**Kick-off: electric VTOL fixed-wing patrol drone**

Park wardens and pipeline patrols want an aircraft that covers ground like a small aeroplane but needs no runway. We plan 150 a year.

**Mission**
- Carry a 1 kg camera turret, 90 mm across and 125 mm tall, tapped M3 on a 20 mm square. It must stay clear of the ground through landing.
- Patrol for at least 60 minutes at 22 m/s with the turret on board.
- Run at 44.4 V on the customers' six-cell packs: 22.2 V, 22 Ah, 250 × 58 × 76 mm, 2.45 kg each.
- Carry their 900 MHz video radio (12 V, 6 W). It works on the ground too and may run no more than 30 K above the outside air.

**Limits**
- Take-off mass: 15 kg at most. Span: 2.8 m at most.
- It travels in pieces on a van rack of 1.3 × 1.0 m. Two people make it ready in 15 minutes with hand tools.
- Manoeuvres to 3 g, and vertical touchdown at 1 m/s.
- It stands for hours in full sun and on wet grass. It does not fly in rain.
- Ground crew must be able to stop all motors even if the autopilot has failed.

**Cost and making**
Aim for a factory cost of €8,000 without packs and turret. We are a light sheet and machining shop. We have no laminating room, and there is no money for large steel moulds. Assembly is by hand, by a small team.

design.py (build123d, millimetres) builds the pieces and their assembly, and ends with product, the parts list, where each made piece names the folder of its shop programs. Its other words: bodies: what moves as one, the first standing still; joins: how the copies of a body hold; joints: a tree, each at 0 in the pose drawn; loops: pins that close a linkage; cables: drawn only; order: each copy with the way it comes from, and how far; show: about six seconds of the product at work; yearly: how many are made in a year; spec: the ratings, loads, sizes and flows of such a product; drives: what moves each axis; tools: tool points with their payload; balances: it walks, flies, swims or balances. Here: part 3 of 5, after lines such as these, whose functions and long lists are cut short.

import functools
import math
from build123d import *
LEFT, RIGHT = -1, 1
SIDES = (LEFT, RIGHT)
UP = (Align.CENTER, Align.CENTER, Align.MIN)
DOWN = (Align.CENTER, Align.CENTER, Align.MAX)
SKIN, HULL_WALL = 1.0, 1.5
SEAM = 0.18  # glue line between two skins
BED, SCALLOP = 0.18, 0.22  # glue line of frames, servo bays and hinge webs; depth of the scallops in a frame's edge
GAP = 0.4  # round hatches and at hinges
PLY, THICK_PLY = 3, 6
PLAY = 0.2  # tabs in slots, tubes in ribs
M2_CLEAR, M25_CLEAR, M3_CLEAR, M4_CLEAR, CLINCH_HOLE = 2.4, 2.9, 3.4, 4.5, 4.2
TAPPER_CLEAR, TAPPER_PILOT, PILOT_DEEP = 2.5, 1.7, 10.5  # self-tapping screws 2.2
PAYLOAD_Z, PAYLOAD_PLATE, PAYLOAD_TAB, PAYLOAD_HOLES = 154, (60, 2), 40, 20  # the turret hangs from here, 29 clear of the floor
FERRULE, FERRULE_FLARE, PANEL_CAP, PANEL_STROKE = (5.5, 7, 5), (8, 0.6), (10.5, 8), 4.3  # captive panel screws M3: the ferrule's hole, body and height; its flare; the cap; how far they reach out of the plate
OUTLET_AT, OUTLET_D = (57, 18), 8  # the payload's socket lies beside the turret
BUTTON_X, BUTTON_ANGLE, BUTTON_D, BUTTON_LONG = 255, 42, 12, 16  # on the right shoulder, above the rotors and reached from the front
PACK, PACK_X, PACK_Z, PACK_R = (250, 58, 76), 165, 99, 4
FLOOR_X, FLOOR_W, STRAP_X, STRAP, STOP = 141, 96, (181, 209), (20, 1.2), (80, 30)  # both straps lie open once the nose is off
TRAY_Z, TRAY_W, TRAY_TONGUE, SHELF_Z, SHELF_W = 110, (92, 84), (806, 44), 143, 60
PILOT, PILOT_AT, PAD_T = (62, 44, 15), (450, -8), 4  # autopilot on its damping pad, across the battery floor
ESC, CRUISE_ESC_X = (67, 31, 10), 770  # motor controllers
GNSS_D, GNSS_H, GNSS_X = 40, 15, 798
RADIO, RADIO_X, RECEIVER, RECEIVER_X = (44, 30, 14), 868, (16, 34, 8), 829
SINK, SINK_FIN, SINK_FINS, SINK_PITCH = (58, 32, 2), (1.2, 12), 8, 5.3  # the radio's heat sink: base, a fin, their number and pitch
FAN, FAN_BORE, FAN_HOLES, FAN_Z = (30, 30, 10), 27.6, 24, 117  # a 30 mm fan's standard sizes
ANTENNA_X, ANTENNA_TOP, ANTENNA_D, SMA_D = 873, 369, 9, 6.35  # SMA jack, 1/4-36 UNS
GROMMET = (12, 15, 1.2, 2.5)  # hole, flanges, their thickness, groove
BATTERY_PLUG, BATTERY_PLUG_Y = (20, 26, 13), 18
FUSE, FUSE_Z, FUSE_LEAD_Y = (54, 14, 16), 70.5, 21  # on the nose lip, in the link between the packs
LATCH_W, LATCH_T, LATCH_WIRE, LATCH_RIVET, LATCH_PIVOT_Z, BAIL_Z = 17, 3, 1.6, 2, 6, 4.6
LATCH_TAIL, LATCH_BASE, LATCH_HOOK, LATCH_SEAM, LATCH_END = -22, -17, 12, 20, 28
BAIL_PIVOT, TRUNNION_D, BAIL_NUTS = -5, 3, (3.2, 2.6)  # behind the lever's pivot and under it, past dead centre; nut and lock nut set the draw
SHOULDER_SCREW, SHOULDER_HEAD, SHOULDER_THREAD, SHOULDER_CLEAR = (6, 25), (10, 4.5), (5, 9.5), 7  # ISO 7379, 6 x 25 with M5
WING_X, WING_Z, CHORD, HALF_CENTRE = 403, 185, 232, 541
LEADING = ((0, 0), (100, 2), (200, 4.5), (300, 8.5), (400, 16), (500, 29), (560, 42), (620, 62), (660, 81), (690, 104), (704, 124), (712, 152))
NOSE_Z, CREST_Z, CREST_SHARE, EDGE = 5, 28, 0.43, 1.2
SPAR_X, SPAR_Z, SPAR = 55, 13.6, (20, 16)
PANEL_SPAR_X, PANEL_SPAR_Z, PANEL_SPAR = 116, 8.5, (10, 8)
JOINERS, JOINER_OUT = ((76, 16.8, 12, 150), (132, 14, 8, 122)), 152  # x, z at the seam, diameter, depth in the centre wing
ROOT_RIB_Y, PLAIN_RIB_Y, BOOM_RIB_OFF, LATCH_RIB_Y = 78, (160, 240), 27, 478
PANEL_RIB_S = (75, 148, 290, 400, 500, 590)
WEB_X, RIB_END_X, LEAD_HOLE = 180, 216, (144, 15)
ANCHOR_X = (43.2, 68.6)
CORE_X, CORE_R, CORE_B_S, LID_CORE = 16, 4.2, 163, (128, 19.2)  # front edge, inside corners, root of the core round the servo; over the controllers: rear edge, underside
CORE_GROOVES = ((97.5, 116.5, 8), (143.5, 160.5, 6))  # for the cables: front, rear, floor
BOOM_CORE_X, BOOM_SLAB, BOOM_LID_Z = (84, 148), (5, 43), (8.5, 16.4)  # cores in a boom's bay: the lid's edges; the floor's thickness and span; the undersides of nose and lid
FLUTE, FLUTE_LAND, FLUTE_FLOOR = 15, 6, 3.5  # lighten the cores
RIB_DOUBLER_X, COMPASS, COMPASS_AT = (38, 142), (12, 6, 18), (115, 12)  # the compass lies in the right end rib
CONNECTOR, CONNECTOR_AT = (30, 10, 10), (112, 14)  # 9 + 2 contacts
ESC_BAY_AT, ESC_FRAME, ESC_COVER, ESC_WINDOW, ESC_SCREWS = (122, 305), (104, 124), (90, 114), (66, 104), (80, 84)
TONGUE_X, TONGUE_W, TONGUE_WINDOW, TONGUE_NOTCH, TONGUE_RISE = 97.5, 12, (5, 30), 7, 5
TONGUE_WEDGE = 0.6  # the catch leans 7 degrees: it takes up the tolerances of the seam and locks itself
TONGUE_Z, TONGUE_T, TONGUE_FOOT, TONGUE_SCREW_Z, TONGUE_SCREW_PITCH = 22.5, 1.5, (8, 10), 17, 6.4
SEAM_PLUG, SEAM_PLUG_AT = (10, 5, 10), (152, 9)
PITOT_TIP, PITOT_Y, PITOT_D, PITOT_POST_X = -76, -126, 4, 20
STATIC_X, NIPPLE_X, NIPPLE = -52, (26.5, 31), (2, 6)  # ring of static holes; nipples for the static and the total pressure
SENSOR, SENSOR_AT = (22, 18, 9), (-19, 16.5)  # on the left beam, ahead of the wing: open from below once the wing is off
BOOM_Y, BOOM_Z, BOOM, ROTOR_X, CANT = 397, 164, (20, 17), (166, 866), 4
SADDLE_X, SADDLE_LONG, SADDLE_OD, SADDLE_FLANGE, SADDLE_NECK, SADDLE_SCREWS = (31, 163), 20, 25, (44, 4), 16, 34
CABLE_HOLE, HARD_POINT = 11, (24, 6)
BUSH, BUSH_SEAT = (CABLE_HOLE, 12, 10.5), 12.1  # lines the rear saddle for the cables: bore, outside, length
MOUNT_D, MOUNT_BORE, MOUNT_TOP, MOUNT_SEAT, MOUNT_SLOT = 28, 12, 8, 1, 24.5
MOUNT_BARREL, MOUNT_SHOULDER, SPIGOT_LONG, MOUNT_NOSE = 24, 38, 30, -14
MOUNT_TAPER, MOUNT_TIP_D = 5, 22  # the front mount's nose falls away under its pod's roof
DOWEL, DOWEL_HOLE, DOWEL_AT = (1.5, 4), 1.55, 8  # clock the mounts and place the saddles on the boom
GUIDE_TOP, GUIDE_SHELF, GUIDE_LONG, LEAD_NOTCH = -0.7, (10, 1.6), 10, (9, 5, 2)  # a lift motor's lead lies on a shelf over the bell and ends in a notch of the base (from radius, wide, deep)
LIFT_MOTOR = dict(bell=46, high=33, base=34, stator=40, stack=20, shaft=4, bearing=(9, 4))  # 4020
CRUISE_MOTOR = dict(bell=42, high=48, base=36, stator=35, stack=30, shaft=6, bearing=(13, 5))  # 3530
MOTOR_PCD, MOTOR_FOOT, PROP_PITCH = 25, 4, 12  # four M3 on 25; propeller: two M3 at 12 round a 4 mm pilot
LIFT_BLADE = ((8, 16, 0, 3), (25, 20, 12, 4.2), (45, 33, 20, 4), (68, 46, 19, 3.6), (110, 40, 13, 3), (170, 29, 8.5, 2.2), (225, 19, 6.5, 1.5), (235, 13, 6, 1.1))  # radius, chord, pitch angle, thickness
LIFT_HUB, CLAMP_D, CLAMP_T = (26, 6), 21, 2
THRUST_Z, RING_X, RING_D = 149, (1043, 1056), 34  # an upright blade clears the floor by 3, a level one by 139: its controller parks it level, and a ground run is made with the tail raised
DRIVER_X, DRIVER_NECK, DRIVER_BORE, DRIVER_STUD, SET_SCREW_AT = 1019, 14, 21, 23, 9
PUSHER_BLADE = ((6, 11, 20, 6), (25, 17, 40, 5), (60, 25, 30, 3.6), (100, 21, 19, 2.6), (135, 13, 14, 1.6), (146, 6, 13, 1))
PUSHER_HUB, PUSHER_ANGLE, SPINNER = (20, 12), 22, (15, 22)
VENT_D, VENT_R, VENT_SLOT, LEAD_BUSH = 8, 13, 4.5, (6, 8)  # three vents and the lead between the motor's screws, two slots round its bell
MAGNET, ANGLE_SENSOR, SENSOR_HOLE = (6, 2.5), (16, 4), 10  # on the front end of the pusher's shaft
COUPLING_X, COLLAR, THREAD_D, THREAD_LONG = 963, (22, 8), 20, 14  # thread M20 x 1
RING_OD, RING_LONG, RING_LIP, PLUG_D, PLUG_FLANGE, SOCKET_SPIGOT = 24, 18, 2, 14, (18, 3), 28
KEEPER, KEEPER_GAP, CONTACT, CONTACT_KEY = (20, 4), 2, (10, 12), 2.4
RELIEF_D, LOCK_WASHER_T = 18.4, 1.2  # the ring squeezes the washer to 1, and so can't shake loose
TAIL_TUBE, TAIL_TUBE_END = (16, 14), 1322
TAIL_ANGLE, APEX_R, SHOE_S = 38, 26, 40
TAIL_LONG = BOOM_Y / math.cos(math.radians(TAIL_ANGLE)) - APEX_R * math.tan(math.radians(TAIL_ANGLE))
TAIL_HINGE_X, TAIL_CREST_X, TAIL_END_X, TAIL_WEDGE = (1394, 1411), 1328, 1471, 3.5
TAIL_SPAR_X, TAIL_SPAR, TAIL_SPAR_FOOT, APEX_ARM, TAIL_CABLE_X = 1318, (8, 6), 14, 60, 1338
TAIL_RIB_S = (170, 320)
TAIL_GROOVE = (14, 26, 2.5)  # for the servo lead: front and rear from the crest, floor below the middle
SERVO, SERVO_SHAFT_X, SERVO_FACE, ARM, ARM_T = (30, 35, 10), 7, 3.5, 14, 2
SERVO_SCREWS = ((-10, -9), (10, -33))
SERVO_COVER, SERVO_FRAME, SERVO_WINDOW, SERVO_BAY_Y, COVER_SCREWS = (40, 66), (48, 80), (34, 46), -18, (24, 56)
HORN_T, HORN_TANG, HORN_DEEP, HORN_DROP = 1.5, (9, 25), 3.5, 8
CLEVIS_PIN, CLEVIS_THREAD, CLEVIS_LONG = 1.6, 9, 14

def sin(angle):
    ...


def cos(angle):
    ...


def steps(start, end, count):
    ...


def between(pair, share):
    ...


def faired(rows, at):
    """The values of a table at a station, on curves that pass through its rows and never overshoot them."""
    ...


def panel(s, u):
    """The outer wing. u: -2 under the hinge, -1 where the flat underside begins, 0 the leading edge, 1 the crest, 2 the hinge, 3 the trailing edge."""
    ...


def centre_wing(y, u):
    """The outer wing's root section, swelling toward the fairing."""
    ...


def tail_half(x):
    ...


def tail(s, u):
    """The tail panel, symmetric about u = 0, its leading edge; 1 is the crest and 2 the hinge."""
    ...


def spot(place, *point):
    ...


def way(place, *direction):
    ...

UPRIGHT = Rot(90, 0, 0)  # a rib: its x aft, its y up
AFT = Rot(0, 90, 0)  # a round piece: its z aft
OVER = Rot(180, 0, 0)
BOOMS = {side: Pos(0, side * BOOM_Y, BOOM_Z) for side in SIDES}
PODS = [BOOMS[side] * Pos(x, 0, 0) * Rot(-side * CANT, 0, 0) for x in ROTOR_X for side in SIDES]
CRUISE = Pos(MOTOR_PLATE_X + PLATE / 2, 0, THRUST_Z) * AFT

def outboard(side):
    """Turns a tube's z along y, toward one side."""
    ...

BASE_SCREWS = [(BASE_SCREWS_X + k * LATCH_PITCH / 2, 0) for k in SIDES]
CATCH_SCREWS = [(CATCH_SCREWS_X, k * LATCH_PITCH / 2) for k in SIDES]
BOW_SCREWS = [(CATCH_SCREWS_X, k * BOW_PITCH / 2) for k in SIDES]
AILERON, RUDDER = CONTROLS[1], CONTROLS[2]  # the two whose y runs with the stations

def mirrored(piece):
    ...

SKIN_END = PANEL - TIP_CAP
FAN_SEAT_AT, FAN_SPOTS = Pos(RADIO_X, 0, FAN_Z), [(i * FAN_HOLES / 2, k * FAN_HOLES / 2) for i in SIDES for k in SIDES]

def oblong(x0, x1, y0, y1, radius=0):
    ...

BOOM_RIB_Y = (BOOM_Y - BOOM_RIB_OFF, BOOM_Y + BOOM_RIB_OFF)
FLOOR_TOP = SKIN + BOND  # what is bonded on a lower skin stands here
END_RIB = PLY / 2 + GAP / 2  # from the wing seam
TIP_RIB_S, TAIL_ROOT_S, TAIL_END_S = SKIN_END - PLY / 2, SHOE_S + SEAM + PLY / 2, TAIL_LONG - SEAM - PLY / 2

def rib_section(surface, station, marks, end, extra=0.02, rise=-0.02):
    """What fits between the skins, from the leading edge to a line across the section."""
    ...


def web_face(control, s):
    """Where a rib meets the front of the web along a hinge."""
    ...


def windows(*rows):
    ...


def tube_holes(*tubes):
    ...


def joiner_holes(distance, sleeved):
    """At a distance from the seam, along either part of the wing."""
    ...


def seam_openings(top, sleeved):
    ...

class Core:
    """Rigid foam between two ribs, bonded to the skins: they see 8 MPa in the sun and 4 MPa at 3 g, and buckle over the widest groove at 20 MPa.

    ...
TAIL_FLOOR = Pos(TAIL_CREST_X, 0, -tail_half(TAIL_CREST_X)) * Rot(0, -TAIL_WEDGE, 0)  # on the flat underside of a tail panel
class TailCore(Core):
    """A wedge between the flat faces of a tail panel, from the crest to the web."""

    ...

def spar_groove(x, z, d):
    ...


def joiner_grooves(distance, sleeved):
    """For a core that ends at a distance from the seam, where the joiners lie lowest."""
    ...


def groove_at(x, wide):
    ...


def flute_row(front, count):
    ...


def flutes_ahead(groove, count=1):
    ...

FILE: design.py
def flutes_behind(groove, count=1):
    return flute_row(groove[1] + FLUTE_LAND, count)


def plan_to_web(control, frame, front):
    """A core's plan from a front edge to the hinge web, round the servo's frame where that lies in its bay."""
    place = frame.inverse() * control.local
    web = [spot(place, -GAP - PLY - PLAY - 0.8 * (control is RUDDER), y, SKIN) for y in (0, 100)]  # the tail's web leans

    def plan(start, end):
        rear = [(between(web, (y - web[0].Y) / (web[1].Y - web[0].Y)).X, y) for y in (start, end)]
        servo, along = spot(place, control.bay_x, SERVO_BAY_Y, SKIN), way(place, 1, 0, 0)
        with BuildSketch() as outline:
            Polygon((front(start), start), *rear, (front(end), end), align=None)
            ahead = 20 * (control is RUDDER)  # the tail's frame reaches the crest
            inboard = 30 * (control is AILERON)  # the aileron's lead comes from the root
            with Locations(Pos(servo.X, servo.Y) * Rot(0, 0, math.degrees(math.atan2(along.Y, along.X))) * Pos(-ahead / 2, -inboard / 2)):
                RectangleRounded(SERVO_FRAME[0] + ahead + 2, SERVO_FRAME[1] + inboard + 2, CORE_R, mode=Mode.SUBTRACT)
        return outline.sketch
    return plan


def plan_between(front, rear):
    return lambda start, end: oblong(front, rear, start, end)


CORE_END, BAY_FRONT, SPAR_GROOVE = WEB_X - PLY / 2 - PLAY, ESC_BAY_AT[0] - ESC_FRAME[0] / 2, spar_groove(SPAR_X, SPAR_Z, SPAR[0])
PLAIN_BAY_Y, CONTROLLER_RIBS = between(PLAIN_RIB_Y, 0.5), (PLAIN_RIB_Y[1], BOOM_RIB_Y[0])
SLEEVE_RIBS, BOOM_BAY = (BOOM_RIB_Y[1], LATCH_RIB_Y), dict(surface=centre_wing, ribs=BOOM_RIB_Y, zero=BOOM_Y)
SLEEVE_BAYS_Y = [between(SLEEVE_RIBS, share) for share in (0.5, 1.5)]
NOSE_GROOVES = [*flutes_ahead(SPAR_GROOVE), SPAR_GROOVE]
MAIN_GROOVES = [*flutes_ahead(CORE_GROOVES[0]), CORE_GROOVES[0], *flutes_behind(CORE_GROOVES[0]), CORE_GROOVES[1]]
LATCH_GROOVE, PLUG_GROOVE = groove_at(TONGUE_X, TONGUE_W + 2), groove_at(SEAM_PLUG_AT[0], SEAM_PLUG[0] + 1)
SLEEVE_GROOVES = [*joiner_grooves(HALF_CENTRE - SLEEVE_RIBS[0], True), LATCH_GROOVE, groove_at(COMPASS_AT[0], COMPASS[0] + 1), (LEAD_HOLE[0] - 3, *PLUG_GROOVE[1:])]
PANEL_PLAN, PANEL_GROOVE = plan_to_web(AILERON, Location(), lambda s: panel(s, -1).X + 1), spar_groove(PANEL_SPAR_X, PANEL_SPAR_Z, PANEL_SPAR[0])

TAIL_PLAN, LEAD_GROOVE = plan_to_web(RUDDER, TAIL_FLOOR, lambda s: 1), (*TAIL_GROOVE[:2], tail_half(TAIL_CREST_X + TAIL_GROOVE[1]) - TAIL_GROOVE[2])


def joiner_core(ribs):
    """In a bay of the outer panel whose ribs are bonded to spar and joiners."""
    joiners = joiner_grooves(ribs[1], False)
    return Core(panel, ribs, PANEL_PLAN, [*flutes_ahead(joiners[0], 2), *joiners, LATCH_GROOVE, PANEL_GROOVE, PLUG_GROOVE])


def outer_core(ribs, count):
    return Core(panel, ribs, PANEL_PLAN, [*flutes_ahead(PANEL_GROOVE, count), PANEL_GROOVE, *flutes_behind(PANEL_GROOVE, 2)])


CORES = {
    "right root": Core(centre_wing, (ROOT_RIB_Y, PLAIN_RIB_Y[0]), plan_between(CORE_X, CORE_END), [*NOSE_GROOVES, *MAIN_GROOVES]),
    "left root": Core(centre_wing, (-PLAIN_RIB_Y[0], -ROOT_RIB_Y), plan_between(SPAR_GROOVE[0] + 1, CORE_END), [SPAR_GROOVE, *MAIN_GROOVES]),  # the pitot's hoses lie ahead of it
    "plain": Core(centre_wing, PLAIN_RIB_Y, plan_between(CORE_X, CORE_END), [*NOSE_GROOVES, *MAIN_GROOVES], zero=PLAIN_BAY_Y),
    "nose": Core(centre_wing, CONTROLLER_RIBS, plan_between(CORE_X, BAY_FRONT - PLAY), NOSE_GROOVES, zero=ESC_BAY_AT[1]),
    "controller": Core(centre_wing, CONTROLLER_RIBS, plan_between(BAY_FRONT, LID_CORE[0]), floor=LID_CORE[1], zero=ESC_BAY_AT[1]),
    "boom nose": Core(plan=plan_between(CORE_X, ANCHOR_X[0] - PLAY), floor=BOOM_LID_Z[0], **BOOM_BAY),  # over the front hard point
    "boom lid": Core(plan=plan_between(*BOOM_CORE_X), floor=BOOM_LID_Z[1], **BOOM_BAY),  # over the cables
    "sleeve": Core(centre_wing, SLEEVE_RIBS, plan_between(CORE_X, CORE_END), [*NOSE_GROOVES, *SLEEVE_GROOVES], zero=SLEEVE_BAYS_Y[0]),  # on both sides of the latch rib
    "panel seam": joiner_core((END_RIB + PLY / 2, PANEL_RIB_S[0])),
    "panel A": joiner_core(PANEL_RIB_S[:2]),
    "panel B": outer_core((CORE_B_S, PANEL_RIB_S[2]), 4),
    "panel C": outer_core(PANEL_RIB_S[2:4], 3),
    "panel D": outer_core(PANEL_RIB_S[3:5], 3),
    "tail A": TailCore(tail, (TAIL_ROOT_S, TAIL_RIB_S[0]), TAIL_PLAN, [LEAD_GROOVE, *flutes_behind(LEAD_GROOVE)]),
    "tail B": TailCore(tail, TAIL_RIB_S, TAIL_PLAN, [LEAD_GROOVE]),
    "tail C": TailCore(tail, (TAIL_RIB_S[1], TAIL_END_S), TAIL_PLAN, flute_row(FLUTE_LAND + 1, 3))}


def make_right_root_core():
    return CORES["right root"].make()


def make_left_root_core():
    return CORES["left root"].make()


def make_plain_core():
    return CORES["plain"].make()


def make_nose_core():
    return CORES["nose"].make()


def make_controller_core():
    return CORES["controller"].make()


def make_boom_nose_core():
    return CORES["boom nose"].make()


def make_boom_lid_core():
    return CORES["boom lid"].make()


def make_boom_floor_core():
    """Backs the lower skin of a boom's bay, from the main sleeve to the rear hard point."""
    thick, span = BOOM_SLAB
    with BuildPart() as core:
        extrude(oblong(BOOM_CORE_X[0], SADDLE_X[1] - HARD_POINT[0] / 2 - PLAY, -span / 2, span / 2), amount=thick / 2, both=True)
    return core.part


def make_sleeve_core():
    return CORES["sleeve"].make()


def make_right_seam_core():
    return CORES["panel seam"].make()


def make_right_core_a():
    return CORES["panel A"].make()


def make_right_core_b():
    return CORES["panel B"].make()


def make_right_core_c():
    return CORES["panel C"].make()


def make_right_core_d():
    return CORES["panel D"].make()


def make_left_seam_core():
    return mirrored(make_right_seam_core())


def make_left_core_a():
    return mirrored(make_right_core_a())


def make_left_core_b():
    return mirrored(make_right_core_b())


def make_left_core_c():
    return mirrored(make_right_core_c())


def make_left_core_d():
    return mirrored(make_right_core_d())


def make_tail_core_a():
    return CORES["tail A"].make()


def make_tail_core_b():
    return CORES["tail B"].make()


def make_tail_core_c():
    return CORES["tail C"].make()


def make_hard_point():
    """Tapped M4 for a saddle; the notch lets the boom's cables lean forward."""
    with BuildPart() as block:
        with BuildSketch():
            Rectangle(HARD_POINT[0], 2 * BOOM_RIB_OFF + PLY)
            with Locations((-HARD_POINT[0] / 2, 0)):
                SlotCenterToCenter(HARD_POINT[0], CABLE_HOLE, mode=Mode.SUBTRACT)
            with GridLocations(0, SADDLE_SCREWS, 1, 2):
                Circle(4 / 2, mode=Mode.SUBTRACT)
        extrude(amount=HARD_POINT[1] / 2, both=True)
    return block.part


def make_pitot_post():
    with BuildPart() as post:
        with BuildSketch():
            add(oblong(-12, 12, FLOOR_TOP, 14))
            SlotCenterToCenter(2 * NOSE_Z, PITOT_D + PLAY, rotation=90, mode=Mode.SUBTRACT)
        extrude(amount=THICK_PLY / 2, both=True)
    return post.part


def make_controller_frame():
    with BuildPart() as frame:
        with BuildSketch():
            RectangleRounded(*ESC_FRAME, 6)
            RectangleRounded(*ESC_WINDOW, 1, mode=Mode.SUBTRACT)
            with GridLocations(*ESC_SCREWS, 2, 2):
                Circle(TAPPER_PILOT / 2, mode=Mode.SUBTRACT)
        extrude(amount=THICK_PLY / 2, both=True)
    return frame.part


def make_controller_cover():
    """Lies flush in the airflow under the wing and cools the two controllers on it."""
    with BuildPart() as cover:
        with BuildSketch():
            RectangleRounded(*ESC_COVER, 4)
            with GridLocations(*ESC_SCREWS, 2, 2):
                Circle(TAPPER_CLEAR / 2, mode=Mode.SUBTRACT)
        extrude(amount=SKIN / 2, both=True)
    return cover.part


def panel_rib(s):
    """The outer wing's rib at a station, with the spar, the joiners and the windows that it has room for."""
    nose = faired(LEADING, s)[0]
    with BuildPart() as rib:
        with BuildSketch():
            add(rib_section(panel, s + PLY / 2, (-2, -1, 0, 1, 2), web_face(AILERON, s)))
            if s <= PANEL_RIB_S[-1]:
                add(tube_holes((PANEL_SPAR_X, PANEL_SPAR_Z, PANEL_SPAR[0])), mode=Mode.SUBTRACT)
            if s < JOINER_OUT:
                add([joiner_holes(s, False), windows((42, 11, 36, 10), (153, 8.5, 22, 6))], mode=Mode.SUBTRACT)
            elif s < PANEL_RIB_S[-1]:
                high = panel(s, 0.62).Z - 9
                add(windows(((nose + 128) / 2, high / 2 + 4, 80 - nose, high)), mode=Mode.SUBTRACT)
        extrude(amount=PLY / 2, both=True)
    return rib.part


def make_panel_rib_1():
    return panel_rib(PANEL_RIB_S[0])


def make_panel_rib_2():
    return panel_rib(PANEL_RIB_S[1])


def make_panel_rib_3():
    return panel_rib(PANEL_RIB_S[2])


def make_panel_rib_4():
    return panel_rib(PANEL_RIB_S[3])


def make_panel_rib_5():
    return panel_rib(PANEL_RIB_S[4])


def make_panel_rib_6():
    return panel_rib(PANEL_RIB_S[5])


def make_tip_rib():
    return panel_rib(TIP_RIB_S)


def make_panel_root_rib():
    """The wing latch catches behind its upper edge."""
    with BuildPart() as rib:
        with BuildSketch():
            add(rib_section(panel, PLY + 1, (-2, -1, 0, 1, 2), web_face(AILERON, PLY), 0.08, 0.08))
            add([seam_openings(TONGUE_Z + 0.4, False), tube_holes((PANEL_SPAR_X, PANEL_SPAR_Z + 0.1, PANEL_SPAR[0] + 0.16))], mode=Mode.SUBTRACT)
        extrude(amount=PLY / 2, both=True)
    return rib.part


def hinge_web(control, start, end):
    """Bonded to both skins and to the ribs: it closes the panel's torsion box, and carries the edge that the hinge is taped to."""
    root, tip = control.hinge_at(start), control.hinge_at(end)
    with BuildPart() as web:
        with BuildSketch():
            Polygon((root.Y, SKIN + BED), (tip.Y, SKIN + BED), (tip.Y, tip.Z - SKIN - 0.05), (root.Y, root.Z - SKIN - 0.05), align=None)
        extrude(amount=PLY / 2, both=True)
    return web.part


def make_panel_web():
    return hinge_web(AILERON, 1, SKIN_END - 0.1)


def make_tail_web():
    return hinge_web(RUDDER, SHOE_S + 0.4, TAIL_LONG - 0.4)


def tail_rib(s):
    with BuildPart() as rib:
        with BuildSketch():
            add(rib_section(tail, s + PLY / 2, (-2, -1, 0, 1, 2), web_face(RUDDER, s), 0.06, 0))
            add(tube_holes((TAIL_SPAR_X, 0, TAIL_SPAR[0])), mode=Mode.SUBTRACT)
            add(windows((TAIL_CABLE_X + 10, 0, 36, 7)), mode=Mode.SUBTRACT)
        extrude(amount=PLY / 2, both=True)
    return rib.part


def make_tail_root_rib():
    return tail_rib(TAIL_ROOT_S)


def make_tail_rib_1():
    return tail_rib(TAIL_RIB_S[0])


def make_tail_rib_2():
    return tail_rib(TAIL_RIB_S[1])


def make_tail_end_rib():
    return tail_rib(TAIL_END_S)


COVER_SPOTS = [(i * COVER_SCREWS[0] / 2, SERVO_BAY_Y + k * COVER_SCREWS[1] / 2) for i in SIDES for k in SIDES]


def make_servo_frame():
    with BuildPart() as frame:
        with BuildSketch():
            with Locations((0, SERVO_BAY_Y)):
                RectangleRounded(*SERVO_FRAME, 4)
                RectangleRounded(*SERVO_WINDOW, 1, mode=Mode.SUBTRACT)
            with Locations(*COVER_SPOTS):
                Circle(TAPPER_PILOT / 2, mode=Mode.SUBTRACT)
        extrude(amount=THICK_PLY / 2, both=True)
    return frame.part


def make_servo_cover():
    with BuildPart() as cover:
        with BuildSketch():
            with Locations((0, SERVO_BAY_Y)):
                RectangleRounded(*SERVO_COVER, 4)
            with Locations((SERVO_SHAFT_X, 0)):
                SlotOverall(21, ARM_T + 2, mode=Mode.SUBTRACT)
            with Locations(*COVER_SPOTS):
                Circle(TAPPER_CLEAR / 2, mode=Mode.SUBTRACT)
            with Locations(*SERVO_SCREWS):
                Circle(M2_CLEAR / 2, mode=Mode.SUBTRACT)
        extrude(amount=SKIN / 2, both=True)
    return cover.part


def make_control_horn():
    front, rear = HORN_TANG
    with BuildPart() as horn:
        with BuildSketch():
            Polygon((front, HORN_DEEP - 0.1), (front, -0.3), (-1.7, 2.5 - HORN_DROP), (1, -2.8 - HORN_DROP), (rear, -0.8), (rear, HORN_DEEP - 0.1), align=None)
            with Locations((0, -HORN_DROP)):
                Circle(3)
                Circle(CLEVIS_PIN / 2 + 0.05, mode=Mode.SUBTRACT)
        extrude(amount=HORN_T / 2, both=True)
    return horn.part


# ---------------------------------------------------------------- machined and bent fittings

def make_wing_latch():
    """A leaf that springs its button up behind the outer panel's root rib; drawn from the face of the latch rib outward."""
    seam = HALF_CENTRE - LATCH_RIB_Y - PLY / 2
    catch, (deep, high), under_leaf = seam + 2.2, TONGUE_FOOT, TONGUE_Z - TONGUE_T
    with BuildPart() as latch:
        with BuildSketch() as profile:
            Polygon((0, TONGUE_Z - high), (deep, TONGUE_Z - high), (deep, under_leaf), (catch + 18, under_leaf), (catch + 18, TONGUE_Z),
                    (catch + 10, TONGUE_Z + TONGUE_RISE), (catch + TONGUE_WEDGE, TONGUE_Z + TONGUE_RISE), (catch, TONGUE_Z), (0, TONGUE_Z), align=None)
            fillet(profile.vertices().sort_by_distance((deep, under_leaf))[0], 3)
        extrude(amount=TONGUE_W / 2, both=True)
        with BuildSketch(Plane.YZ):  # tapped M2.5
            with Locations((TONGUE_SCREW_Z, 0)), GridLocations(0, TONGUE_SCREW_PITCH, 1, 2):
                Circle(2.5 / 2)
        extrude(amount=deep + 0.5, mode=Mode.SUBTRACT)
    return latch.part


def make_boom_saddle():
    """Bonded and dowelled on the boom, and screwed up into a hard point"""
    top, (wide, thick) = WING_Z - BOOM_Z, SADDLE_FLANGE
    with BuildPart() as saddle:
        with BuildSketch(Plane.YZ) as profile:
            Circle(SADDLE_OD / 2)
            add([oblong(-SADDLE_NECK / 2, SADDLE_NECK / 2, 0, top), oblong(-wide / 2, wide / 2, top - thick, top)])
            fillet([v for v in profile.vertices() if abs(abs(v.X) - SADDLE_NECK / 2) < 0.01], 3.2)
            Circle(BOOM[0] / 2 + 0.05, mode=Mode.SUBTRACT)
        extrude(amount=SADDLE_LONG / 2, both=True)
        with Locations((0, 0, top)):
            Cylinder(BUSH_SEAT / 2, top, align=DOWN, mode=Mode.SUBTRACT)
            with GridLocations(0, SADDLE_SCREWS, 1, 2):
                Cylinder(M4_CLEAR / 2, thick + 1, align=DOWN, mode=Mode.SUBTRACT)
        Cylinder(DOWEL_HOLE / 2, SADDLE_OD, align=DOWN, mode=Mode.SUBTRACT)
    return saddle.part


def mount_outline():
    """Half of a motor mount's turned outline, from the motor aft: distance, radius."""
    spigot, end = BOOM[1] / 2 - 0.05, MOUNT_SHOULDER + SPIGOT_LONG
    return [(MOUNT_BARREL, MOUNT_D / 2), (MOUNT_SHOULDER, BOOM[0] / 2), (MOUNT_SHOULDER, spigot), (end - 0.8, spigot), (end, spigot - 0.8)]


def motor_mount(outline, toward):
    """Turned, bored for the cables, then milled to a bridge that the motor hangs under; cross-drilled for the dowel that sets its cant"""
    with BuildPart() as mount:
        with BuildSketch():
            Polygon((outline[0][0], MOUNT_BORE / 2), (outline[-1][0], MOUNT_BORE / 2), *outline[::-1], align=None)
        revolve(axis=Axis.X)
        with Locations((0, 0, MOUNT_TOP)):
            Box(2 * MOUNT_SHOULDER, MOUNT_D, MOUNT_D, align=UP, mode=Mode.SUBTRACT)
        with Locations((0, 0, MOUNT_SEAT)):
            Box(2 * MOUNT_SLOT, MOUNT_D + 2, MOUNT_D, align=DOWN, mode=Mode.SUBTRACT)
        with PolarLocations(MOTOR_PCD / 2, 4, 45):
            Cylinder(M3_CLEAR / 2, MOUNT_D, mode=Mode.SUBTRACT)
        with Locations(Pos(toward * (MOUNT_SHOULDER + DOWEL_AT), 0, 0) * UPRIGHT):
            Cylinder(DOWEL_HOLE / 2, MOUNT_D, mode=Mode.SUBTRACT)
    return mount.part


def make_front_mount():
    return motor_mount([(MOUNT_NOSE, MOUNT_TIP_D / 2), (MOUNT_NOSE + MOUNT_TAPER, MOUNT_D / 2), *mount_outline()], 1)


def make_rear_mount():
    return motor_mount([*((-x, r) for x, r in mount_outline()[::-1]), *mount_outline()], -1)


def make_lead_guide():
    """Fills the lower half of a mount's bore, and reaches over the bell's rim to the motor's base: the leads lie on it, 2.8 clear of the rim"""
    wide, thick = GUIDE_SHELF
    with BuildPart() as guide:
        with BuildSketch(Plane.YZ.offset(MOUNT_SLOT)):
            Circle((MOUNT_BORE - PLAY) / 2)
            add(oblong(-MOUNT_BORE, MOUNT_BORE, GUIDE_TOP, MOUNT_BORE), mode=Mode.SUBTRACT)
        extrude(amount=GUIDE_LONG)
        with BuildSketch(Plane.YZ.offset(MOUNT_SLOT)):
            add(oblong(-wide / 2, wide / 2, GUIDE_TOP - thick, GUIDE_TOP))
        extrude(amount=LIFT_MOTOR["base"] / 2 + GAP - MOUNT_SLOT)
    return guide.part


SOCKET_END = COLLAR[1] + THREAD_LONG  # from the end of the boom
PLUG_END = SOCKET_END + PLUG_FLANGE[1]


def make_coupling_socket():
    spigot, thread, relief, bore = BOOM[1] / 2 - 0.05, THREAD_D / 2, RELIEF_D / 2, CONTACT[0] / 2 + 0.05
    with BuildPart() as socket:
        with BuildSketch(Plane.XZ):
            Polygon((bore, -SOCKET_SPIGOT), (spigot - 0.8, -SOCKET_SPIGOT), (spigot, 0.8 - SOCKET_SPIGOT), (spigot, 0), (COLLAR[0] / 2, 0), (COLLAR[0] / 2, COLLAR[1]),
                    (relief, COLLAR[1]), (relief, COLLAR[1] + 2), (thread, COLLAR[1] + 2), (thread, SOCKET_END - 0.8), (thread - 0.8, SOCKET_END),
                    (PLUG_D / 2 + 0.5, SOCKET_END), (PLUG_D / 2, SOCKET_END - 0.5), (PLUG_D / 2, 0), (bore, 0), align=None)
        revolve(axis=Axis.Z)
    return socket.part


def make_coupling_plug():
    nose, flange, spigot, bore, end = PLUG_D / 2 - 0.03, PLUG_FLANGE[0] / 2, TAIL_TUBE[1] / 2 - 0.05, CONTACT[0] / 2 + 0.05, PLUG_END + SPIGOT_LONG
    with BuildPart() as plug:
        with BuildSketch(Plane.XZ):
            Polygon((bore, 1), (nose - 0.6, 1), (nose, 1.6), (nose, SOCKET_END), (flange, SOCKET_END), (flange, PLUG_END), (spigot, PLUG_END),
                    (spigot, end - 0.6), (spigot - 0.6, end), (bore, end), align=None)
        revolve(axis=Axis.Z)
    return plug.part


def make_coupling_ring():
    """Knurled; draws the plug's flange on to the socket."""
    outside, thread, lip, end = RING_OD / 2, THREAD_D / 2, TAIL_TUBE[0] / 2 + 0.15, PLUG_END + RING_LIP
    start = end - RING_LONG
    with BuildPart() as ring:
        with BuildSketch(Plane.XZ):
            Polygon((thread, start), (outside - 0.5, start), (outside, start + 0.5), (outside, end - 0.5), (outside - 0.5, end), (lip, end), (lip, PLUG_END),
                    (thread + 0.2, PLUG_END), (thread + 0.2, PLUG_END - 2.5), (thread, PLUG_END - 2.5), align=None)
        revolve(axis=Axis.Z)
    return ring.part


def make_ring_keeper():
    """Bonded on the tail tube: the ring, unscrewed against it, jacks the plug out."""
    with BuildPart() as keeper:
        Cylinder(KEEPER[0] / 2, KEEPER[1], align=UP)
        chamfer(keeper.edges().sort_by(Axis.Z)[-1], 1)
        Hole(TAIL_TUBE[0] / 2 + 0.05)
    return keeper.part


def make_propeller_driver():
    """Its set screw bears on the motor shaft's flat; the stud is threaded M6."""
    neck, face = (x - DRIVER_X for x in RING_X)
    shaft = CRUISE_MOTOR["shaft"] / 2
    with BuildPart() as driver:
        with BuildSketch(Plane.XZ):
            Polygon((shaft + 0.4, 0), (DRIVER_NECK / 2, 0), (DRIVER_NECK / 2, neck), (RING_D / 2, neck), (RING_D / 2, face - 1), (RING_D / 2 - 1, face), (shaft, face),
                    (shaft, face + DRIVER_STUD - 0.6), (shaft - 0.6, face + DRIVER_STUD), (0, face + DRIVER_STUD), (0, DRIVER_BORE), (shaft, DRIVER_BORE), (shaft, 0.4), align=None)
        revolve(axis=Axis.Z)
        with BuildSketch(Plane.YZ):  # tapped M3
            with Locations((0, SET_SCREW_AT)):
                Circle(3 / 2)
        extrude(amount=DRIVER_NECK, mode=Mode.SUBTRACT)
    return driver.part


def make_propeller_clamp():
    with BuildPart() as clamp:
        with BuildSketch():
            Circle(CLAMP_D / 2)
            Circle(LIFT_MOTOR["shaft"] / 2 + 0.1, mode=Mode.SUBTRACT)
            with GridLocations(PROP_PITCH, 0, 2, 1):
                Circle(M3_CLEAR / 2 - 0.1, mode=Mode.SUBTRACT)
        extrude(amount=CLAMP_T / 2, both=True)
    return clamp.part


def apex_path():
    """The joiner's centre line in the frame of the apex: end, tangent point, crown, tangent point, end."""
    knee = Vector(0, APEX_R * sin(TAIL_ANGLE), APEX_R * cos(TAIL_ANGLE))
    end = knee + Vector(0, cos(TAIL_ANGLE), -sin(TAIL_ANGLE)) * APEX_ARM
    return [Vector(0, -end.Y, end.Z), Vector(0, -knee.Y, knee.Z), Vector(0, 0, APEX_R), knee, end]


def make_apex_joiner():
    """Bonded in the apex cap; it slides in the spars of both tail panels and carries their bending"""
    points = apex_path()
    with BuildPart() as joiner:
        with BuildLine() as path:
            Line(*points[:2])
            ThreePointArc(*points[1:4])
            Line(*points[3:])
        with BuildSketch(Plane(points[0], z_dir=points[1] - points[0])):
            Circle(TAIL_SPAR[1] / 2)
        sweep(path=path.line)
    return joiner.part


# ---------------------------------------------------------------- bought units

def motor_base(size):
    outer, wide = size["bearing"]
    top = size["high"] - 5
    with BuildPart() as base:
        Cylinder(size["base"] / 2, MOTOR_FOOT, align=UP)
        Cylinder(outer / 2 + 2, top, align=UP)
        Hole(outer / 2 - 0.8)
        with Locations((0, 0, 1), (0, 0, top - wide)):
            Cylinder(outer / 2, wide, align=UP, mode=Mode.SUBTRACT)
        with PolarLocations(MOTOR_PCD / 2, 4, 45):
            Cylinder(3 / 2, MOTOR_FOOT, align=UP, mode=Mode.SUBTRACT)
    return base.part


def motor_stator(size):
    """Twelve wound teeth."""
    middle, hub, rim = size["high"] / 2, size["bearing"][0] / 2 + 2, size["stator"] / 2
    with BuildPart() as stator:
        with BuildSketch(Plane.XY.offset(middle)):
            Circle(rim)
            with PolarLocations(rim, 12, 15):
                Rectangle(2 * (rim - hub - 3), 1.4, mode=Mode.SUBTRACT)
            Circle(hub, mode=Mode.SUBTRACT)
        extrude(amount=size["stack"] / 2, both=True)
        with Locations((0, 0, middle)), PolarLocations((rim + hub) / 2 + 1.5, 12):
            Box(rim - hub - 6, 3.6, size["stack"] + 3.5)
    return stator.part


def motor_bearing(size):
    with BuildPart() as bearing:
        Cylinder(size["bearing"][0] / 2, size["bearing"][1], align=UP)
        Hole(size["shaft"] / 2 + 0.02)
    return bearing.part


def motor_bell(size, stud):
    """Magnet ring, spoked cap and shaft."""
    rim, top = size["bell"] / 2, size["high"]
    with BuildPart() as bell:
        with BuildSketch(Plane.XZ):
            Polygon((0, 1), (size["shaft"] / 2 - 0.01, 1), (size["shaft"] / 2 - 0.01, top - 4.5), (rim - 4, top - 4), (size["stator"] / 2 + 0.3, top - 4.5),
                    (size["stator"] / 2 + 0.3, MOTOR_FOOT + 0.5), (rim, MOTOR_FOOT + 0.5), (rim, top - 3.5), (rim - 2, top - 1.5), (13, top - 1), (13, top),
                    (size["shaft"] / 2 - 0.01, top), (size["shaft"] / 2 - 0.01, top + stud), (0, top + stud), align=None)
        revolve(axis=Axis.Z)
        with BuildSketch(Plane.XY.offset(top)):
            with PolarLocations((rim + 10) / 2, 6, 30):
                SlotOverall(10, rim - 18.5, rotation=90)
        extrude(amount=-4.6, mode=Mode.SUBTRACT)
    return bell.part


def make_lift_motor_base():
    start, wide, deep = LEAD_NOTCH
    with BuildPart() as base:
        add(motor_base(LIFT_MOTOR))
        extrude(oblong(start, LIFT_MOTOR["base"], -wide / 2, wide / 2), amount=deep, mode=Mode.SUBTRACT)
    return base.part


@functools.cache
def make_lift_motor_stator():
    return motor_stator(LIFT_MOTOR)


def make_lift_motor_bearing():
    return motor_bearing(LIFT_MOTOR)


@functools.cache
def make_lift_motor_bell():
    with BuildPart() as bell:
        add(motor_bell(LIFT_MOTOR, LIFT_HUB[1] + CLAMP_T))
        with Locations((0, 0, LIFT_MOTOR["high"])), GridLocations(PROP_PITCH, 0, 2, 1):
            Cylinder(3 / 2, 5, align=DOWN, mode=Mode.SUBTRACT)
    return bell.part


def make_cruise_motor_base():
    """Its lead leaves through one of four windows, well inside the bell's rim; the others take in the cooling air."""
    with BuildPart() as base:
        add(motor_base(CRUISE_MOTOR))
        with PolarLocations(VENT_R, 4):
            Cylinder(VENT_D / 2, MOTOR_FOOT, align=UP, mode=Mode.SUBTRACT)
    return base.part


def make_cruise_motor_stator():
    return motor_stator(CRUISE_MOTOR)


def make_cruise_motor_bearing():
    return motor_bearing(CRUISE_MOTOR)


SHAFT_FLAT = CRUISE_MOTOR["shaft"] / 2 - 0.5
DRIVER_Z = DRIVER_X - CRUISE.position.X  # from the motor plate


def make_cruise_motor_bell():
    with BuildPart() as bell:
        add(motor_bell(CRUISE_MOTOR, DRIVER_BORE - 1))
        with Locations((SHAFT_FLAT + 1, 0, DRIVER_Z + 3)):
            Box(2, 6, DRIVER_BORE, align=UP, mode=Mode.SUBTRACT)
    return bell.part


def propeller(rows, hub, bore):
    """Two blades that turn positively about z and push the air toward +z."""
    sections = []
    for radius in steps(rows[0][0], rows[-1][0], 22):
        chord, angle, thick = faired(rows, radius)
        lead = min(0.5 * chord, 7 + 0.17 * chord)
        place = Pos(radius, 0, hub[1] / 2) * Rot(-angle, 0, 0)
        nose, tail_end = Vector(0, lead, 0), Vector(0, lead - chord, 0)
        faces = [[nose, *(Vector(0, lead - chord * t, -thick * (k * 0.5 + 0.12) * rise) for t, rise in ((0.06, 0.6), (0.3, 1), (0.65, 0.72))), tail_end + Vector(0, 0, -0.2 * k)] for k in SIDES]
        sections.append(Face(place * Wire([*map(Edge.make_spline, faces), Edge.make_line(faces[0][-1], faces[1][-1])])))
    with BuildPart() as blades:
        Cylinder(hub[0] / 2, hub[1], align=UP)
        blade = Solid.make_loft([face.outer_wire() for face in sections])
        add([blade, Rot(0, 0, 180) * blade])
        Hole(bore / 2)
    return blades.part


@functools.cache
def make_clockwise_propeller():
    with BuildPart() as lift:
        add(propeller(LIFT_BLADE, LIFT_HUB, LIFT_MOTOR["shaft"] + 0.05))
        with GridLocations(PROP_PITCH, 0, 2, 1):
            Hole(3.1 / 2)
    return lift.part


def make_anticlockwise_propeller():
    return mirrored(make_clockwise_propeller())


def make_pusher_propeller():
    return propeller(PUSHER_BLADE, PUSHER_HUB, CRUISE_MOTOR["shaft"] + 0.1)


def make_spinner_nut():
    wide, long = SPINNER
    with BuildPart() as nut:
        with BuildSketch(Plane.XZ):
            with BuildLine():
                Polyline((0, long), (0, 12), (3, 12), (3, 0), (wide / 2, 0), (wide / 2, 5))
                TangentArc((wide / 2, 5), (0, long), tangent=(0, 1))
            make_face()
        revolve(axis=Axis.Z)
        with Locations((0, 0, 14.5)):  # for the tommy bar
            Cylinder(1, wide, rotation=(90, 0, 0), mode=Mode.SUBTRACT)
    return nut.part


def case(long, wide, high, radius=2):
    with BuildPart() as body:
        Box(long, wide, high, align=UP)
        fillet(body.edges().filter_by(Axis.Z), radius)
    return body.part


def make_battery_pack():
    with BuildPart() as pack:
        Box(*PACK, align=(Align.MIN, Align.CENTER, Align.MIN))
        fillet(pack.edges().filter_by(Axis.X), PACK_R)
    return pack.part


def make_battery_strap():
    half, top, floor = PACK[1] + 0.5, PACK_Z + PACK[2], PACK_Z - PLY
    with BuildPart() as strap:
        with BuildSketch(Plane.YZ) as loop:
            Polygon((-FLOOR_W / 2, floor), (FLOOR_W / 2, floor), (half, PACK_Z), (half, top), (-half, top), (-half, PACK_Z), align=None)
            fillet(loop.vertices().group_by(Axis.Y)[-1], PACK_R)
            inside = loop.sketch_local
            offset(amount=STRAP[1])
            add(inside, mode=Mode.SUBTRACT)
        extrude(amount=STRAP[0] / 2, both=True)
    return strap.part


def socket_half(wide, high, long, mouth):
    """The half of a connector that has the mouth; its face lies at z = 0 and its body below."""
    with BuildPart() as half:
        Box(wide, high, long, align=DOWN)
        Box(wide - 2.4, high - 2.4, mouth, align=DOWN, mode=Mode.SUBTRACT)
    return half.part


def plug_half(wide, high, long, nose, play=0.2, gap=0):
    with BuildPart() as half:
        with Locations((0, 0, gap)):
            Box(wide, high, long - gap, align=UP)
            Box(wide - 2.4 - play, high - 2.4 - play, nose + gap, align=DOWN)
        chamfer(half.edges().group_by(Axis.Z)[0], 0.5)
    return half.part


def make_battery_socket():
    return socket_half(*BATTERY_PLUG[1:], BATTERY_PLUG[0], 10)


def make_battery_plug():
    return plug_half(*BATTERY_PLUG[1:], BATTERY_PLUG[0], 9.5, -0.02)


def make_wing_socket():
    return socket_half(*CONNECTOR, 6.5)


def make_wing_plug():
    return plug_half(*CONNECTOR, 6, gap=0.2)


def make_seam_socket():
    return socket_half(*SEAM_PLUG, 5.5)


def make_seam_plug():
    return plug_half(*SEAM_PLUG, 5, gap=GAP)


def make_tail_socket():
    """A flat in its mouth keys the plug, 2 before the contacts meet."""
    with BuildSketch() as mouth:
        Circle(3.6)
        add(oblong(CONTACT_KEY + 0.1, 5, -5, 5), mode=Mode.SUBTRACT)
    with BuildPart() as half:
        Cylinder(CONTACT[0] / 2, CONTACT[1], align=DOWN)
        extrude(mouth.sketch, amount=-6, mode=Mode.SUBTRACT)
    return half.part


def make_tail_plug():
    with BuildPart() as half:
        with Locations((0, 0, 1)):
            Cylinder(CONTACT[0] / 2, CONTACT[1], align=UP)
            Cylinder(3.5, 6.5, align=DOWN)
        chamfer(half.edges().sort_by(Axis.Z)[0], 0.5)
        with BuildSketch(Plane.XY.offset(1)):
            add(oblong(CONTACT_KEY, 5, -5, 5))
        extrude(amount=-7, mode=Mode.SUBTRACT)
    return half.part


def make_fuse_holder():
    return case(*FUSE)


def make_motor_controller():
    return case(*ESC)


def make_autopilot():
    with BuildPart() as pilot:
        add(case(*PILOT, 4))
        with Locations((0, 0, PILOT[2])), GridLocations(13, 30, 4, 2):  # sockets
            Box(10, 4, 4, align=DOWN, mode=Mode.SUBTRACT)
    return pilot.part


def make_damping_pad():
    return case(PILOT[0] - 6, PILOT[1] - 4, PAD_T)


def make_satellite_receiver():
    with BuildPart() as puck:
        Cylinder(GNSS_D / 2, GNSS_H, align=UP)
        fillet(puck.edges().sort_by(Axis.Z)[-1], 4)
    return puck.part


def make_compass():
    return case(*COMPASS, 1)


def make_control_receiver():
    return case(*RECEIVER)


def make_airspeed_sensor():
    return case(*SENSOR)


SMA_LONG = 9


def make_telemetry_radio():
    with BuildPart() as radio:
        add(case(*RADIO))
        with Locations((ANTENNA_X - RADIO_X, 0, RADIO[2])):
            Cylinder(SMA_D / 2, SMA_LONG, align=UP)
    return radio.part


def make_radio_fan():
    """Frame, struts and rotor in one"""
    with BuildPart() as fan:
        add(case(*FAN))
        Hole(FAN_BORE / 2)
        with Locations(*FAN_SPOTS):
            Hole(3.2 / 2)
        Cylinder(8, FAN[2], align=UP)
        with Locations((0, 0, FAN[2])), PolarLocations(FAN_BORE / 2 - 3, 4):
            Box(8, 1.5, 1.5, align=DOWN)
        with Locations((0, 0, FAN[2] / 2 - 1)), PolarLocations(FAN_BORE / 2 - 3.8, 7):
            Box(6, 7, 0.7, rotation=(40, 0, 0))
    return fan.part


RADIO_Z = SHELF_Z + SINK[2]
ANTENNA_FOOT = RADIO_Z + RADIO[2] + 2


def make_antenna():
    long, sleeve, socket = ANTENNA_TOP - ANTENNA_FOOT, 70, SMA_LONG - 2
    with BuildPart() as antenna:
        with BuildSketch(Plane.XZ):
            Polygon((SMA_D / 2, 0), (ANTENNA_D / 2, 0), (ANTENNA_D / 2, sleeve), (2.5, long - 40), (1.2, long), (0, long), (0, socket), (SMA_D / 2, socket), align=None)
        revolve(axis=Axis.Z)
    return antenna.part

PITOT_END = NIPPLE_X[1] + 2


def make_pitot_tube():
    """Two tubes, one in the other: the inner takes the total pressure from the tip, the outer the static pressure from four holes ahead of the wing."""
    static, total, ring = (x - PITOT_TIP for x in (*NIPPLE_X, STATIC_X))
    with BuildPart() as pitot:
        Cylinder(PITOT_D / 2, PITOT_END - PITOT_TIP, align=UP)
        fillet(pitot.edges().sort_by(Axis.Z)[0], 1)
        with Locations(*[Pos(0, 0, z) * outboard(RIGHT) for z in (static, total)]):
            Cylinder(NIPPLE[0] / 2, PITOT_D / 2 + NIPPLE[1], align=UP)
        with BuildSketch(Plane.XZ):
            add([oblong(0, 0.6, 0, total + 0.8), oblong(1, 1.5, ring - 2, static + 1)])
        revolve(axis=Axis.Z, mode=Mode.SUBTRACT)
        with Locations(Pos(0, 0, total) * outboard(RIGHT), Pos(0, 1.1, static) * outboard(RIGHT)):
            Cylinder(0.5, 2 * NIPPLE[1], align=UP, mode=Mode.SUBTRACT)
        with Locations((0, 0, ring)), PolarLocations(1.1, 4, 45), Locations(AFT):
            Cylinder(0.4, PITOT_D, align=UP, mode=Mode.SUBTRACT)
    return pitot.part


def make_antenna_grommet():
    hole, wide, flange, groove = GROMMET
    with BuildPart() as grommet:
        with BuildSketch(Plane.XZ):
            add(oblong(ANTENNA_D / 2, wide / 2, -groove - flange, flange, 0.4))
            add(oblong(hole / 2, wide, -groove, 0), mode=Mode.SUBTRACT)
        revolve(axis=Axis.Z)
    return grommet.part


def make_arming_button():
    with BuildPart() as button:
        Cylinder(BUTTON_D / 2 + 1, 1.5, align=UP)
        chamfer(button.edges().sort_by(Axis.Z)[-1], 0.8)
        Cylinder(4.5, 1.8, align=UP)
        Cylinder(BUTTON_D / 2, 12, align=DOWN)
        Cylinder(BUTTON_D / 2 - 1, BUTTON_LONG, align=DOWN)
    return button.part


def make_angle_sensor():
    with BuildPart() as sensor:
        Cylinder(ANGLE_SENSOR[0] / 2, ANGLE_SENSOR[1], align=DOWN)
        chamfer(sensor.edges().sort_by(Axis.Z)[0], 0.8)
    return sensor.part


def make_payload_socket():
    with BuildPart() as socket:
        Cylinder(OUTLET_D / 2 + 1.5, 2, align=UP)
        Cylinder(OUTLET_D / 2, 10, align=DOWN)
        with Locations((0, 0, 2)):
            Cylinder(2.7, 7, align=DOWN, mode=Mode.SUBTRACT)
    return socket.part


def make_payload_ferrule():
    """The fixed part of a captive panel screw, clinched into the plate."""
    (hole, wide, high), (flare, thick) = FERRULE, FERRULE_FLARE
    with BuildPart() as ferrule:
        Cylinder(wide / 2, high, align=UP)
        Cylinder(hole / 2, PAYLOAD_PLATE[1] - 0.1, align=DOWN)
        with Locations((0, 0, high)):
            Cylinder(flare / 2, thick, align=UP)
        Hole(3.2 / 2)
    return ferrule.part


def make_payload_screw():
    """Its spring holds it drawn back, flush with the plate's underside, and the lip of its cap under the ferrule's flare."""
    (wide, high), (flare, thick), rim = PANEL_CAP, FERRULE_FLARE, PANEL_STROKE + PLAY
    with BuildPart() as screw:
        with BuildSketch(Plane.XZ):
            add(oblong(0, wide / 2, rim, rim + high))
            add([oblong(0, (FERRULE[1] + PLAY) / 2, rim, FERRULE[2]), oblong(0, (flare + PLAY) / 2, FERRULE[2], FERRULE[2] + thick + PANEL_STROKE)], mode=Mode.SUBTRACT)
            add(oblong(0, 3 / 2, -PAYLOAD_PLATE[1], rim + high))
        revolve(axis=Axis.Z)
        chamfer(screw.edges().sort_by(Axis.Z)[-1], 0.5)
        with BuildSketch(Plane.XY.offset(rim + high)):
            RegularPolygon(2.5 / 2, 6, major_radius=False)
        extrude(amount=-2, mode=Mode.SUBTRACT)
    return screw.part


def make_latch_base():
    with BuildPart() as base:
        extrude(oblong(LATCH_BASE, 3, -5, 5, 1.5), amount=LATCH_T)
        with BuildSketch(Plane.XZ):
            with Locations((0, LATCH_PIVOT_Z / 2 + 1)):
                SlotOverall(LATCH_PIVOT_Z + 1.6, 4, rotation=90)
            with Locations((0, LATCH_PIVOT_Z)):
                Circle(LATCH_RIVET / 2 + 0.03, mode=Mode.SUBTRACT)
        extrude(amount=5, both=True)
        with Locations(*BASE_SCREWS):
            Hole(2.5 / 2)
    return base.part


def make_latch_lever():
    top, half = LATCH_PIVOT_Z + 3, (LATCH_W - LATCH_WIRE - BAIL_NUTS[0]) / 2 - 0.1
    with BuildPart() as lever:
        with BuildSketch(Plane.XZ):
            Polygon((LATCH_TAIL, top - 4), (LATCH_TAIL + 6, LATCH_T), (BAIL_PIVOT - 3, LATCH_T - 1), (3, LATCH_T - 1), (3, top - 1), (2, top), (BAIL_PIVOT - 3, top), (LATCH_TAIL + 4, top - 2.6), (LATCH_TAIL, top - 2), align=None)
        extrude(amount=half, both=True)
        with BuildSketch(Plane.XZ):
            Polygon((LATCH_TAIL - 1, 0), (4, 0), (4, top - 0.9), (BAIL_PIVOT - 3, top - 0.9), (LATCH_TAIL + 4, top - 3.5), (LATCH_TAIL - 1, top - 2.8), align=None)
        extrude(amount=5.05, both=True, mode=Mode.SUBTRACT)
        with Locations((0, 0, LATCH_PIVOT_Z)):
            Cylinder(LATCH_RIVET / 2, 2 * half + 0.4, rotation=(90, 0, 0))
        with Locations((BAIL_PIVOT, 0, BAIL_Z)):
            Cylinder(TRUNNION_D / 2 + 0.05, LATCH_W, rotation=(90, 0, 0), mode=Mode.SUBTRACT)
    return lever.part


def make_latch_bail():
    """A U-bolt through two trunnions. The nuts behind them are set from outside, with the wing on, until the latch shuts with 120 N; the nose's with 30 N."""
    half, front, nuts = (LATCH_W - LATCH_WIRE) / 2, LATCH_HOOK + LATCH_WIRE / 2 + 0.02, BAIL_PIVOT - TRUNNION_D / 2 + 0.2
    end = nuts - BAIL_NUTS[1] - 1.5
    with BuildPart() as bail:
        with BuildLine(Plane.XY.offset(BAIL_Z)) as wire:
            FilletPolyline((end, -half), (front, -half), (front, half), (end, half), radius=1)
        with BuildSketch(Plane((end, -half, BAIL_Z), z_dir=(1, 0, 0))):
            Circle(LATCH_WIRE / 2)
        sweep(path=wire.line)
        with Locations(*[Pos(BAIL_PIVOT, side * 4, BAIL_Z) * outboard(side) for side in SIDES]):
            Cylinder(TRUNNION_D / 2, half - 4 + LATCH_WIRE, align=UP)
        with BuildSketch(Plane.YZ.offset(nuts)):
            with Locations(*[(side * half, BAIL_Z) for side in SIDES]):
                RegularPolygon(BAIL_NUTS[0] / 2, 6, major_radius=False, rotation=30)
        extrude(amount=-BAIL_NUTS[1])
    return bail.part


def catch_plate(screws, hole):
    with BuildPart() as catch:
        extrude(oblong(LATCH_SEAM + 1, LATCH_END, -LATCH_W / 2, LATCH_W / 2, 2), amount=LATCH_T)
        with BuildSketch(Plane.XZ):
            Polygon((LATCH_HOOK - 2, 1), (LATCH_SEAM + 2, 1), (LATCH_SEAM + 2, LATCH_T), (LATCH_HOOK, LATCH_T), (LATCH_HOOK, BAIL_Z + 0.4), (LATCH_HOOK + 0.4, BAIL_Z + 2), (LATCH_HOOK - 2, BAIL_Z + 2), align=None)
        extrude(amount=2.8, both=True)
        with Locations(*screws):
            Hole(hole / 2)
    return catch.part


def make_latch_catch():
    return catch_plate(CATCH_SCREWS, 2.5)


def make_fairing_catch():
    return catch_plate(BOW_SCREWS, 2.7)


def make_servo_case():
    with BuildPart() as servo:
        extrude(oblong(-SERVO[0] / 2, SERVO[0] / 2, -SERVO_FACE - SERVO[1], -SERVO_FACE, 1.5), amount=SERVO[2] / 2, both=True)
        with Locations(*SERVO_SCREWS):
            Hole(2 / 2)
        with Locations((SERVO_SHAFT_X, -SERVO_FACE, 0)):
            Cylinder(2.53, 12, rotation=(90, 0, 0), mode=Mode.SUBTRACT)
    return servo.part


def make_servo_arm():
    """With the splined output shaft."""
    with BuildPart() as arm:
        with BuildSketch(Plane.XZ):
            Polygon((0, -3.6), (ARM, -2.2), (ARM, 2.2), (0, 3.6), align=None)
            Circle(3.6)
            with Locations((ARM, 0)):
                Circle(2.2)
                Circle(CLEVIS_PIN / 2 + 0.03, mode=Mode.SUBTRACT)
        extrude(amount=ARM_T / 2, both=True)
        with BuildSketch(Plane.XZ):
            Circle(2.5)
        extrude(amount=SERVO_FACE + 5.9)
    return arm.part


def make_clevis():
    with BuildPart() as clevis:
        with BuildSketch(Plane.XZ):
            with Locations(((CLEVIS_THREAD - 2) / 2, 0)):
                SlotOverall(CLEVIS_THREAD + 2, 4)
            Circle(CLEVIS_PIN / 2 - 0.01, mode=Mode.SUBTRACT)
        extrude(amount=2.2, both=True)
        with BuildSketch(Plane.YZ.offset(CLEVIS_THREAD - 2)):
            Circle(1.9)
        extrude(amount=CLEVIS_LONG - CLEVIS_THREAD + 2)
        Box(2 * CLEVIS_THREAD - 4.4, ARM_T + 0.6, 6, mode=Mode.SUBTRACT)
        with BuildSketch(Plane.YZ.offset(CLEVIS_THREAD - 1)):
            Circle(2 / 2)
        extrude(amount=CLEVIS_LONG, mode=Mode.SUBTRACT)
    return clevis.part


def carbon_tube(size, long, play=0):
    with BuildPart() as tube:
        with BuildSketch():
            Circle(size[0] / 2)
            Circle((size[1] + play) / 2, mode=Mode.SUBTRACT)
        extrude(amount=long)
    return tube.part


BOOM_X = (ROTOR_X[0] + MOUNT_SHOULDER, ROTOR_X[1] - MOUNT_SHOULDER)
STUB_X = ROTOR_X[1] + MOUNT_SHOULDER
SPAR_HALF = HALF_CENTRE - 1.5


def boom_dowels(k):
    """Front mount, rear mount, front saddle, rear saddle of the k-th boom; each z points out of the tube."""
    side, inner = SIDES[k], MOUNT_BORE / 2
    mounts = [PODS[k + 2 * i] * Pos(toward * (MOUNT_SHOULDER + DOWEL_AT), side * inner, 0) * outboard(side) for i, toward in enumerate((1, -1))]
    return [*mounts, *(BOOMS[side] * Pos(WING_X + x, 0, -BOOM[1] / 2) * OVER for x in SADDLE_X)]


def boom_holes():
    """One tube serves both sides: it has the mounts' holes for either cant, hidden by the pods"""
    left = [BOOMS[RIGHT] * BOOMS[LEFT].inverse() * place for place in boom_dowels(0)[:2]]
    return [place * Pos(0, 0, DOWEL[1] / 2) for place in (*boom_dowels(1), *left)]


def make_boom_tube():
    """Bought with its seven holes, which place the saddles, set the motors' cant and let the cables in."""
    with BuildPart() as tube:
        add(carbon_tube(BOOM, BOOM_X[1] - BOOM_X[0]))
        with BuildSketch(Plane.YZ):  # the cables come in under the rear saddle
            with Locations((0, WING_X + SADDLE_X[1] - BOOM_X[0])):
                Circle(CABLE_HOLE / 2)
        extrude(amount=-BOOM[0], mode=Mode.SUBTRACT)
        with Locations(*[(BOOMS[RIGHT] * Pos(BOOM_X[0], 0, 0) * AFT).inverse() * place for place in boom_holes()]):
            Cylinder(DOWEL_HOLE / 2, 2 * DOWEL[1], mode=Mode.SUBTRACT)
    return tube.part


def make_boom_stub():
    return carbon_tube(BOOM, COUPLING_X - STUB_X)


def make_tail_tube():
    return carbon_tube(TAIL_TUBE, TAIL_TUBE_END - COUPLING_X - PLUG_END)


def make_centre_spar():
    return carbon_tube(SPAR, 2 * SPAR_HALF)


def make_panel_spar():
    return carbon_tube(PANEL_SPAR, PANEL_RIB_S[-1] + PLY - 1)


def make_tail_spar():
    return carbon_tube(TAIL_SPAR, TAIL_LONG - SEAM - TAIL_SPAR_FOOT, 0.1)


def joiner(d, deep):
    with BuildPart() as tube:
        add(carbon_tube((d, d - 2), deep - 1 + JOINER_OUT))
        chamfer(tube.edges().group_by(Axis.Z)[0].sort_by(SortBy.RADIUS)[-1], 0.6)
    return tube.part


def make_main_joiner():
    return joiner(*JOINERS[0][2:])


def make_rear_joiner():
    return joiner(*JOINERS[1][2:])


def sleeve(d, deep):
    return carbon_tube((d + 2, d), deep - GAP / 2, 0.1)


def make_main_sleeve():
    return sleeve(*JOINERS[0][2:])


def make_rear_sleeve():
    return sleeve(*JOINERS[1][2:])


# ---------------------------------------------------------------- standard parts

def button_screw(d, long):  # ISO 7380
    wide, high = {2.5: (4.7, 1.4), 3: (5.7, 1.65), 4: (7.6, 2.2)}[d]
    with BuildPart() as screw:
        with BuildSketch(Plane.XZ):
            with BuildLine():
                Polyline((0.4 * d, high), (0, high), (0, -long), (d / 2, -long), (d / 2, 0), (wide / 2, 0), (wide / 2, 0.2))
                RadiusArc((wide / 2, 0.2), (0.4 * d, high), -0.6 * wide)
            make_face()
        revolve(axis=Axis.Z)
        with BuildSketch(Plane.XY.offset(high)):
            RegularPolygon(0.32 * d, 6, major_radius=False)
        extrude(amount=-0.35 * d, mode=Mode.SUBTRACT)
    return screw.part


def cap_screw(d, long):  # ISO 4762
    with BuildPart() as screw:
        Cylinder((1.5 * d + 1) / 2, d, align=UP)
        Cylinder(d / 2, long, align=DOWN)
        with BuildSketch(Plane.XY.offset(d)):
            RegularPolygon((d + 2) / 4, 6, major_radius=False)
        extrude(amount=-d / 2, mode=Mode.SUBTRACT)
    return screw.part


def make_yoke_screw():  # ISO 7379
    with BuildPart() as screw:
        Cylinder(SHOULDER_HEAD[0] / 2, SHOULDER_HEAD[1], align=UP)
        Cylinder(SHOULDER_SCREW[0] / 2, SHOULDER_SCREW[1], align=DOWN)
        Cylinder(SHOULDER_THREAD[0] / 2, SHOULDER_SCREW[1] + SHOULDER_THREAD[1], align=DOWN)
        with BuildSketch(Plane.XY.offset(SHOULDER_HEAD[1])):
            RegularPolygon(3 / 2, 6, major_radius=False)
        extrude(amount=-2.5, mode=Mode.SUBTRACT)
    return screw.part


def pan_screw(d, long, wide, high, point=0.2):  # ISO 7045, and the self-tapping screws
    with BuildPart() as screw:
        with BuildSketch(Plane.XZ):
            Polygon((0, -long), (max(0.2, d / 2 - point), -long), (d / 2, point - long), (d / 2, 0), (wide / 2, 0), (wide / 2, high / 2), (wide / 3, high), (0, high), align=None)
        revolve(axis=Axis.Z)
        with Locations((0, 0, high)), PolarLocations(0, 2, 0, 180):
            Box(d, 0.5, high, mode=Mode.SUBTRACT)
    return screw.part


def hexagon(flats, high, bore):
    with BuildPart() as nut:
        with BuildSketch():
            RegularPolygon(flats / 2, 6, major_radius=False)
            Circle(bore / 2, mode=Mode.SUBTRACT)
        extrude(amount=high)
    return nut.part


def make_clinch_nut():
    with BuildPart() as nut:
        Cylinder(6.3 / 2, 1.5, align=UP)
        Cylinder(CLINCH_HOLE / 2, 0.9, align=DOWN)
        Hole(3 / 2)
    return nut.part


def washer(bore, wide, high):
    return carbon_tube((wide, bore), high)


def pin(d, long, align=UP):
    with BuildPart() as rod:
        Cylinder(d / 2, long, align=align)
        chamfer(rod.edges().filter_by(GeomType.CIRCLE), d / 10)
    return rod.part


# ---------------------------------------------------------------- where the pieces lie

def level(top):
    return Pos(0, 0, top - PLY / 2)
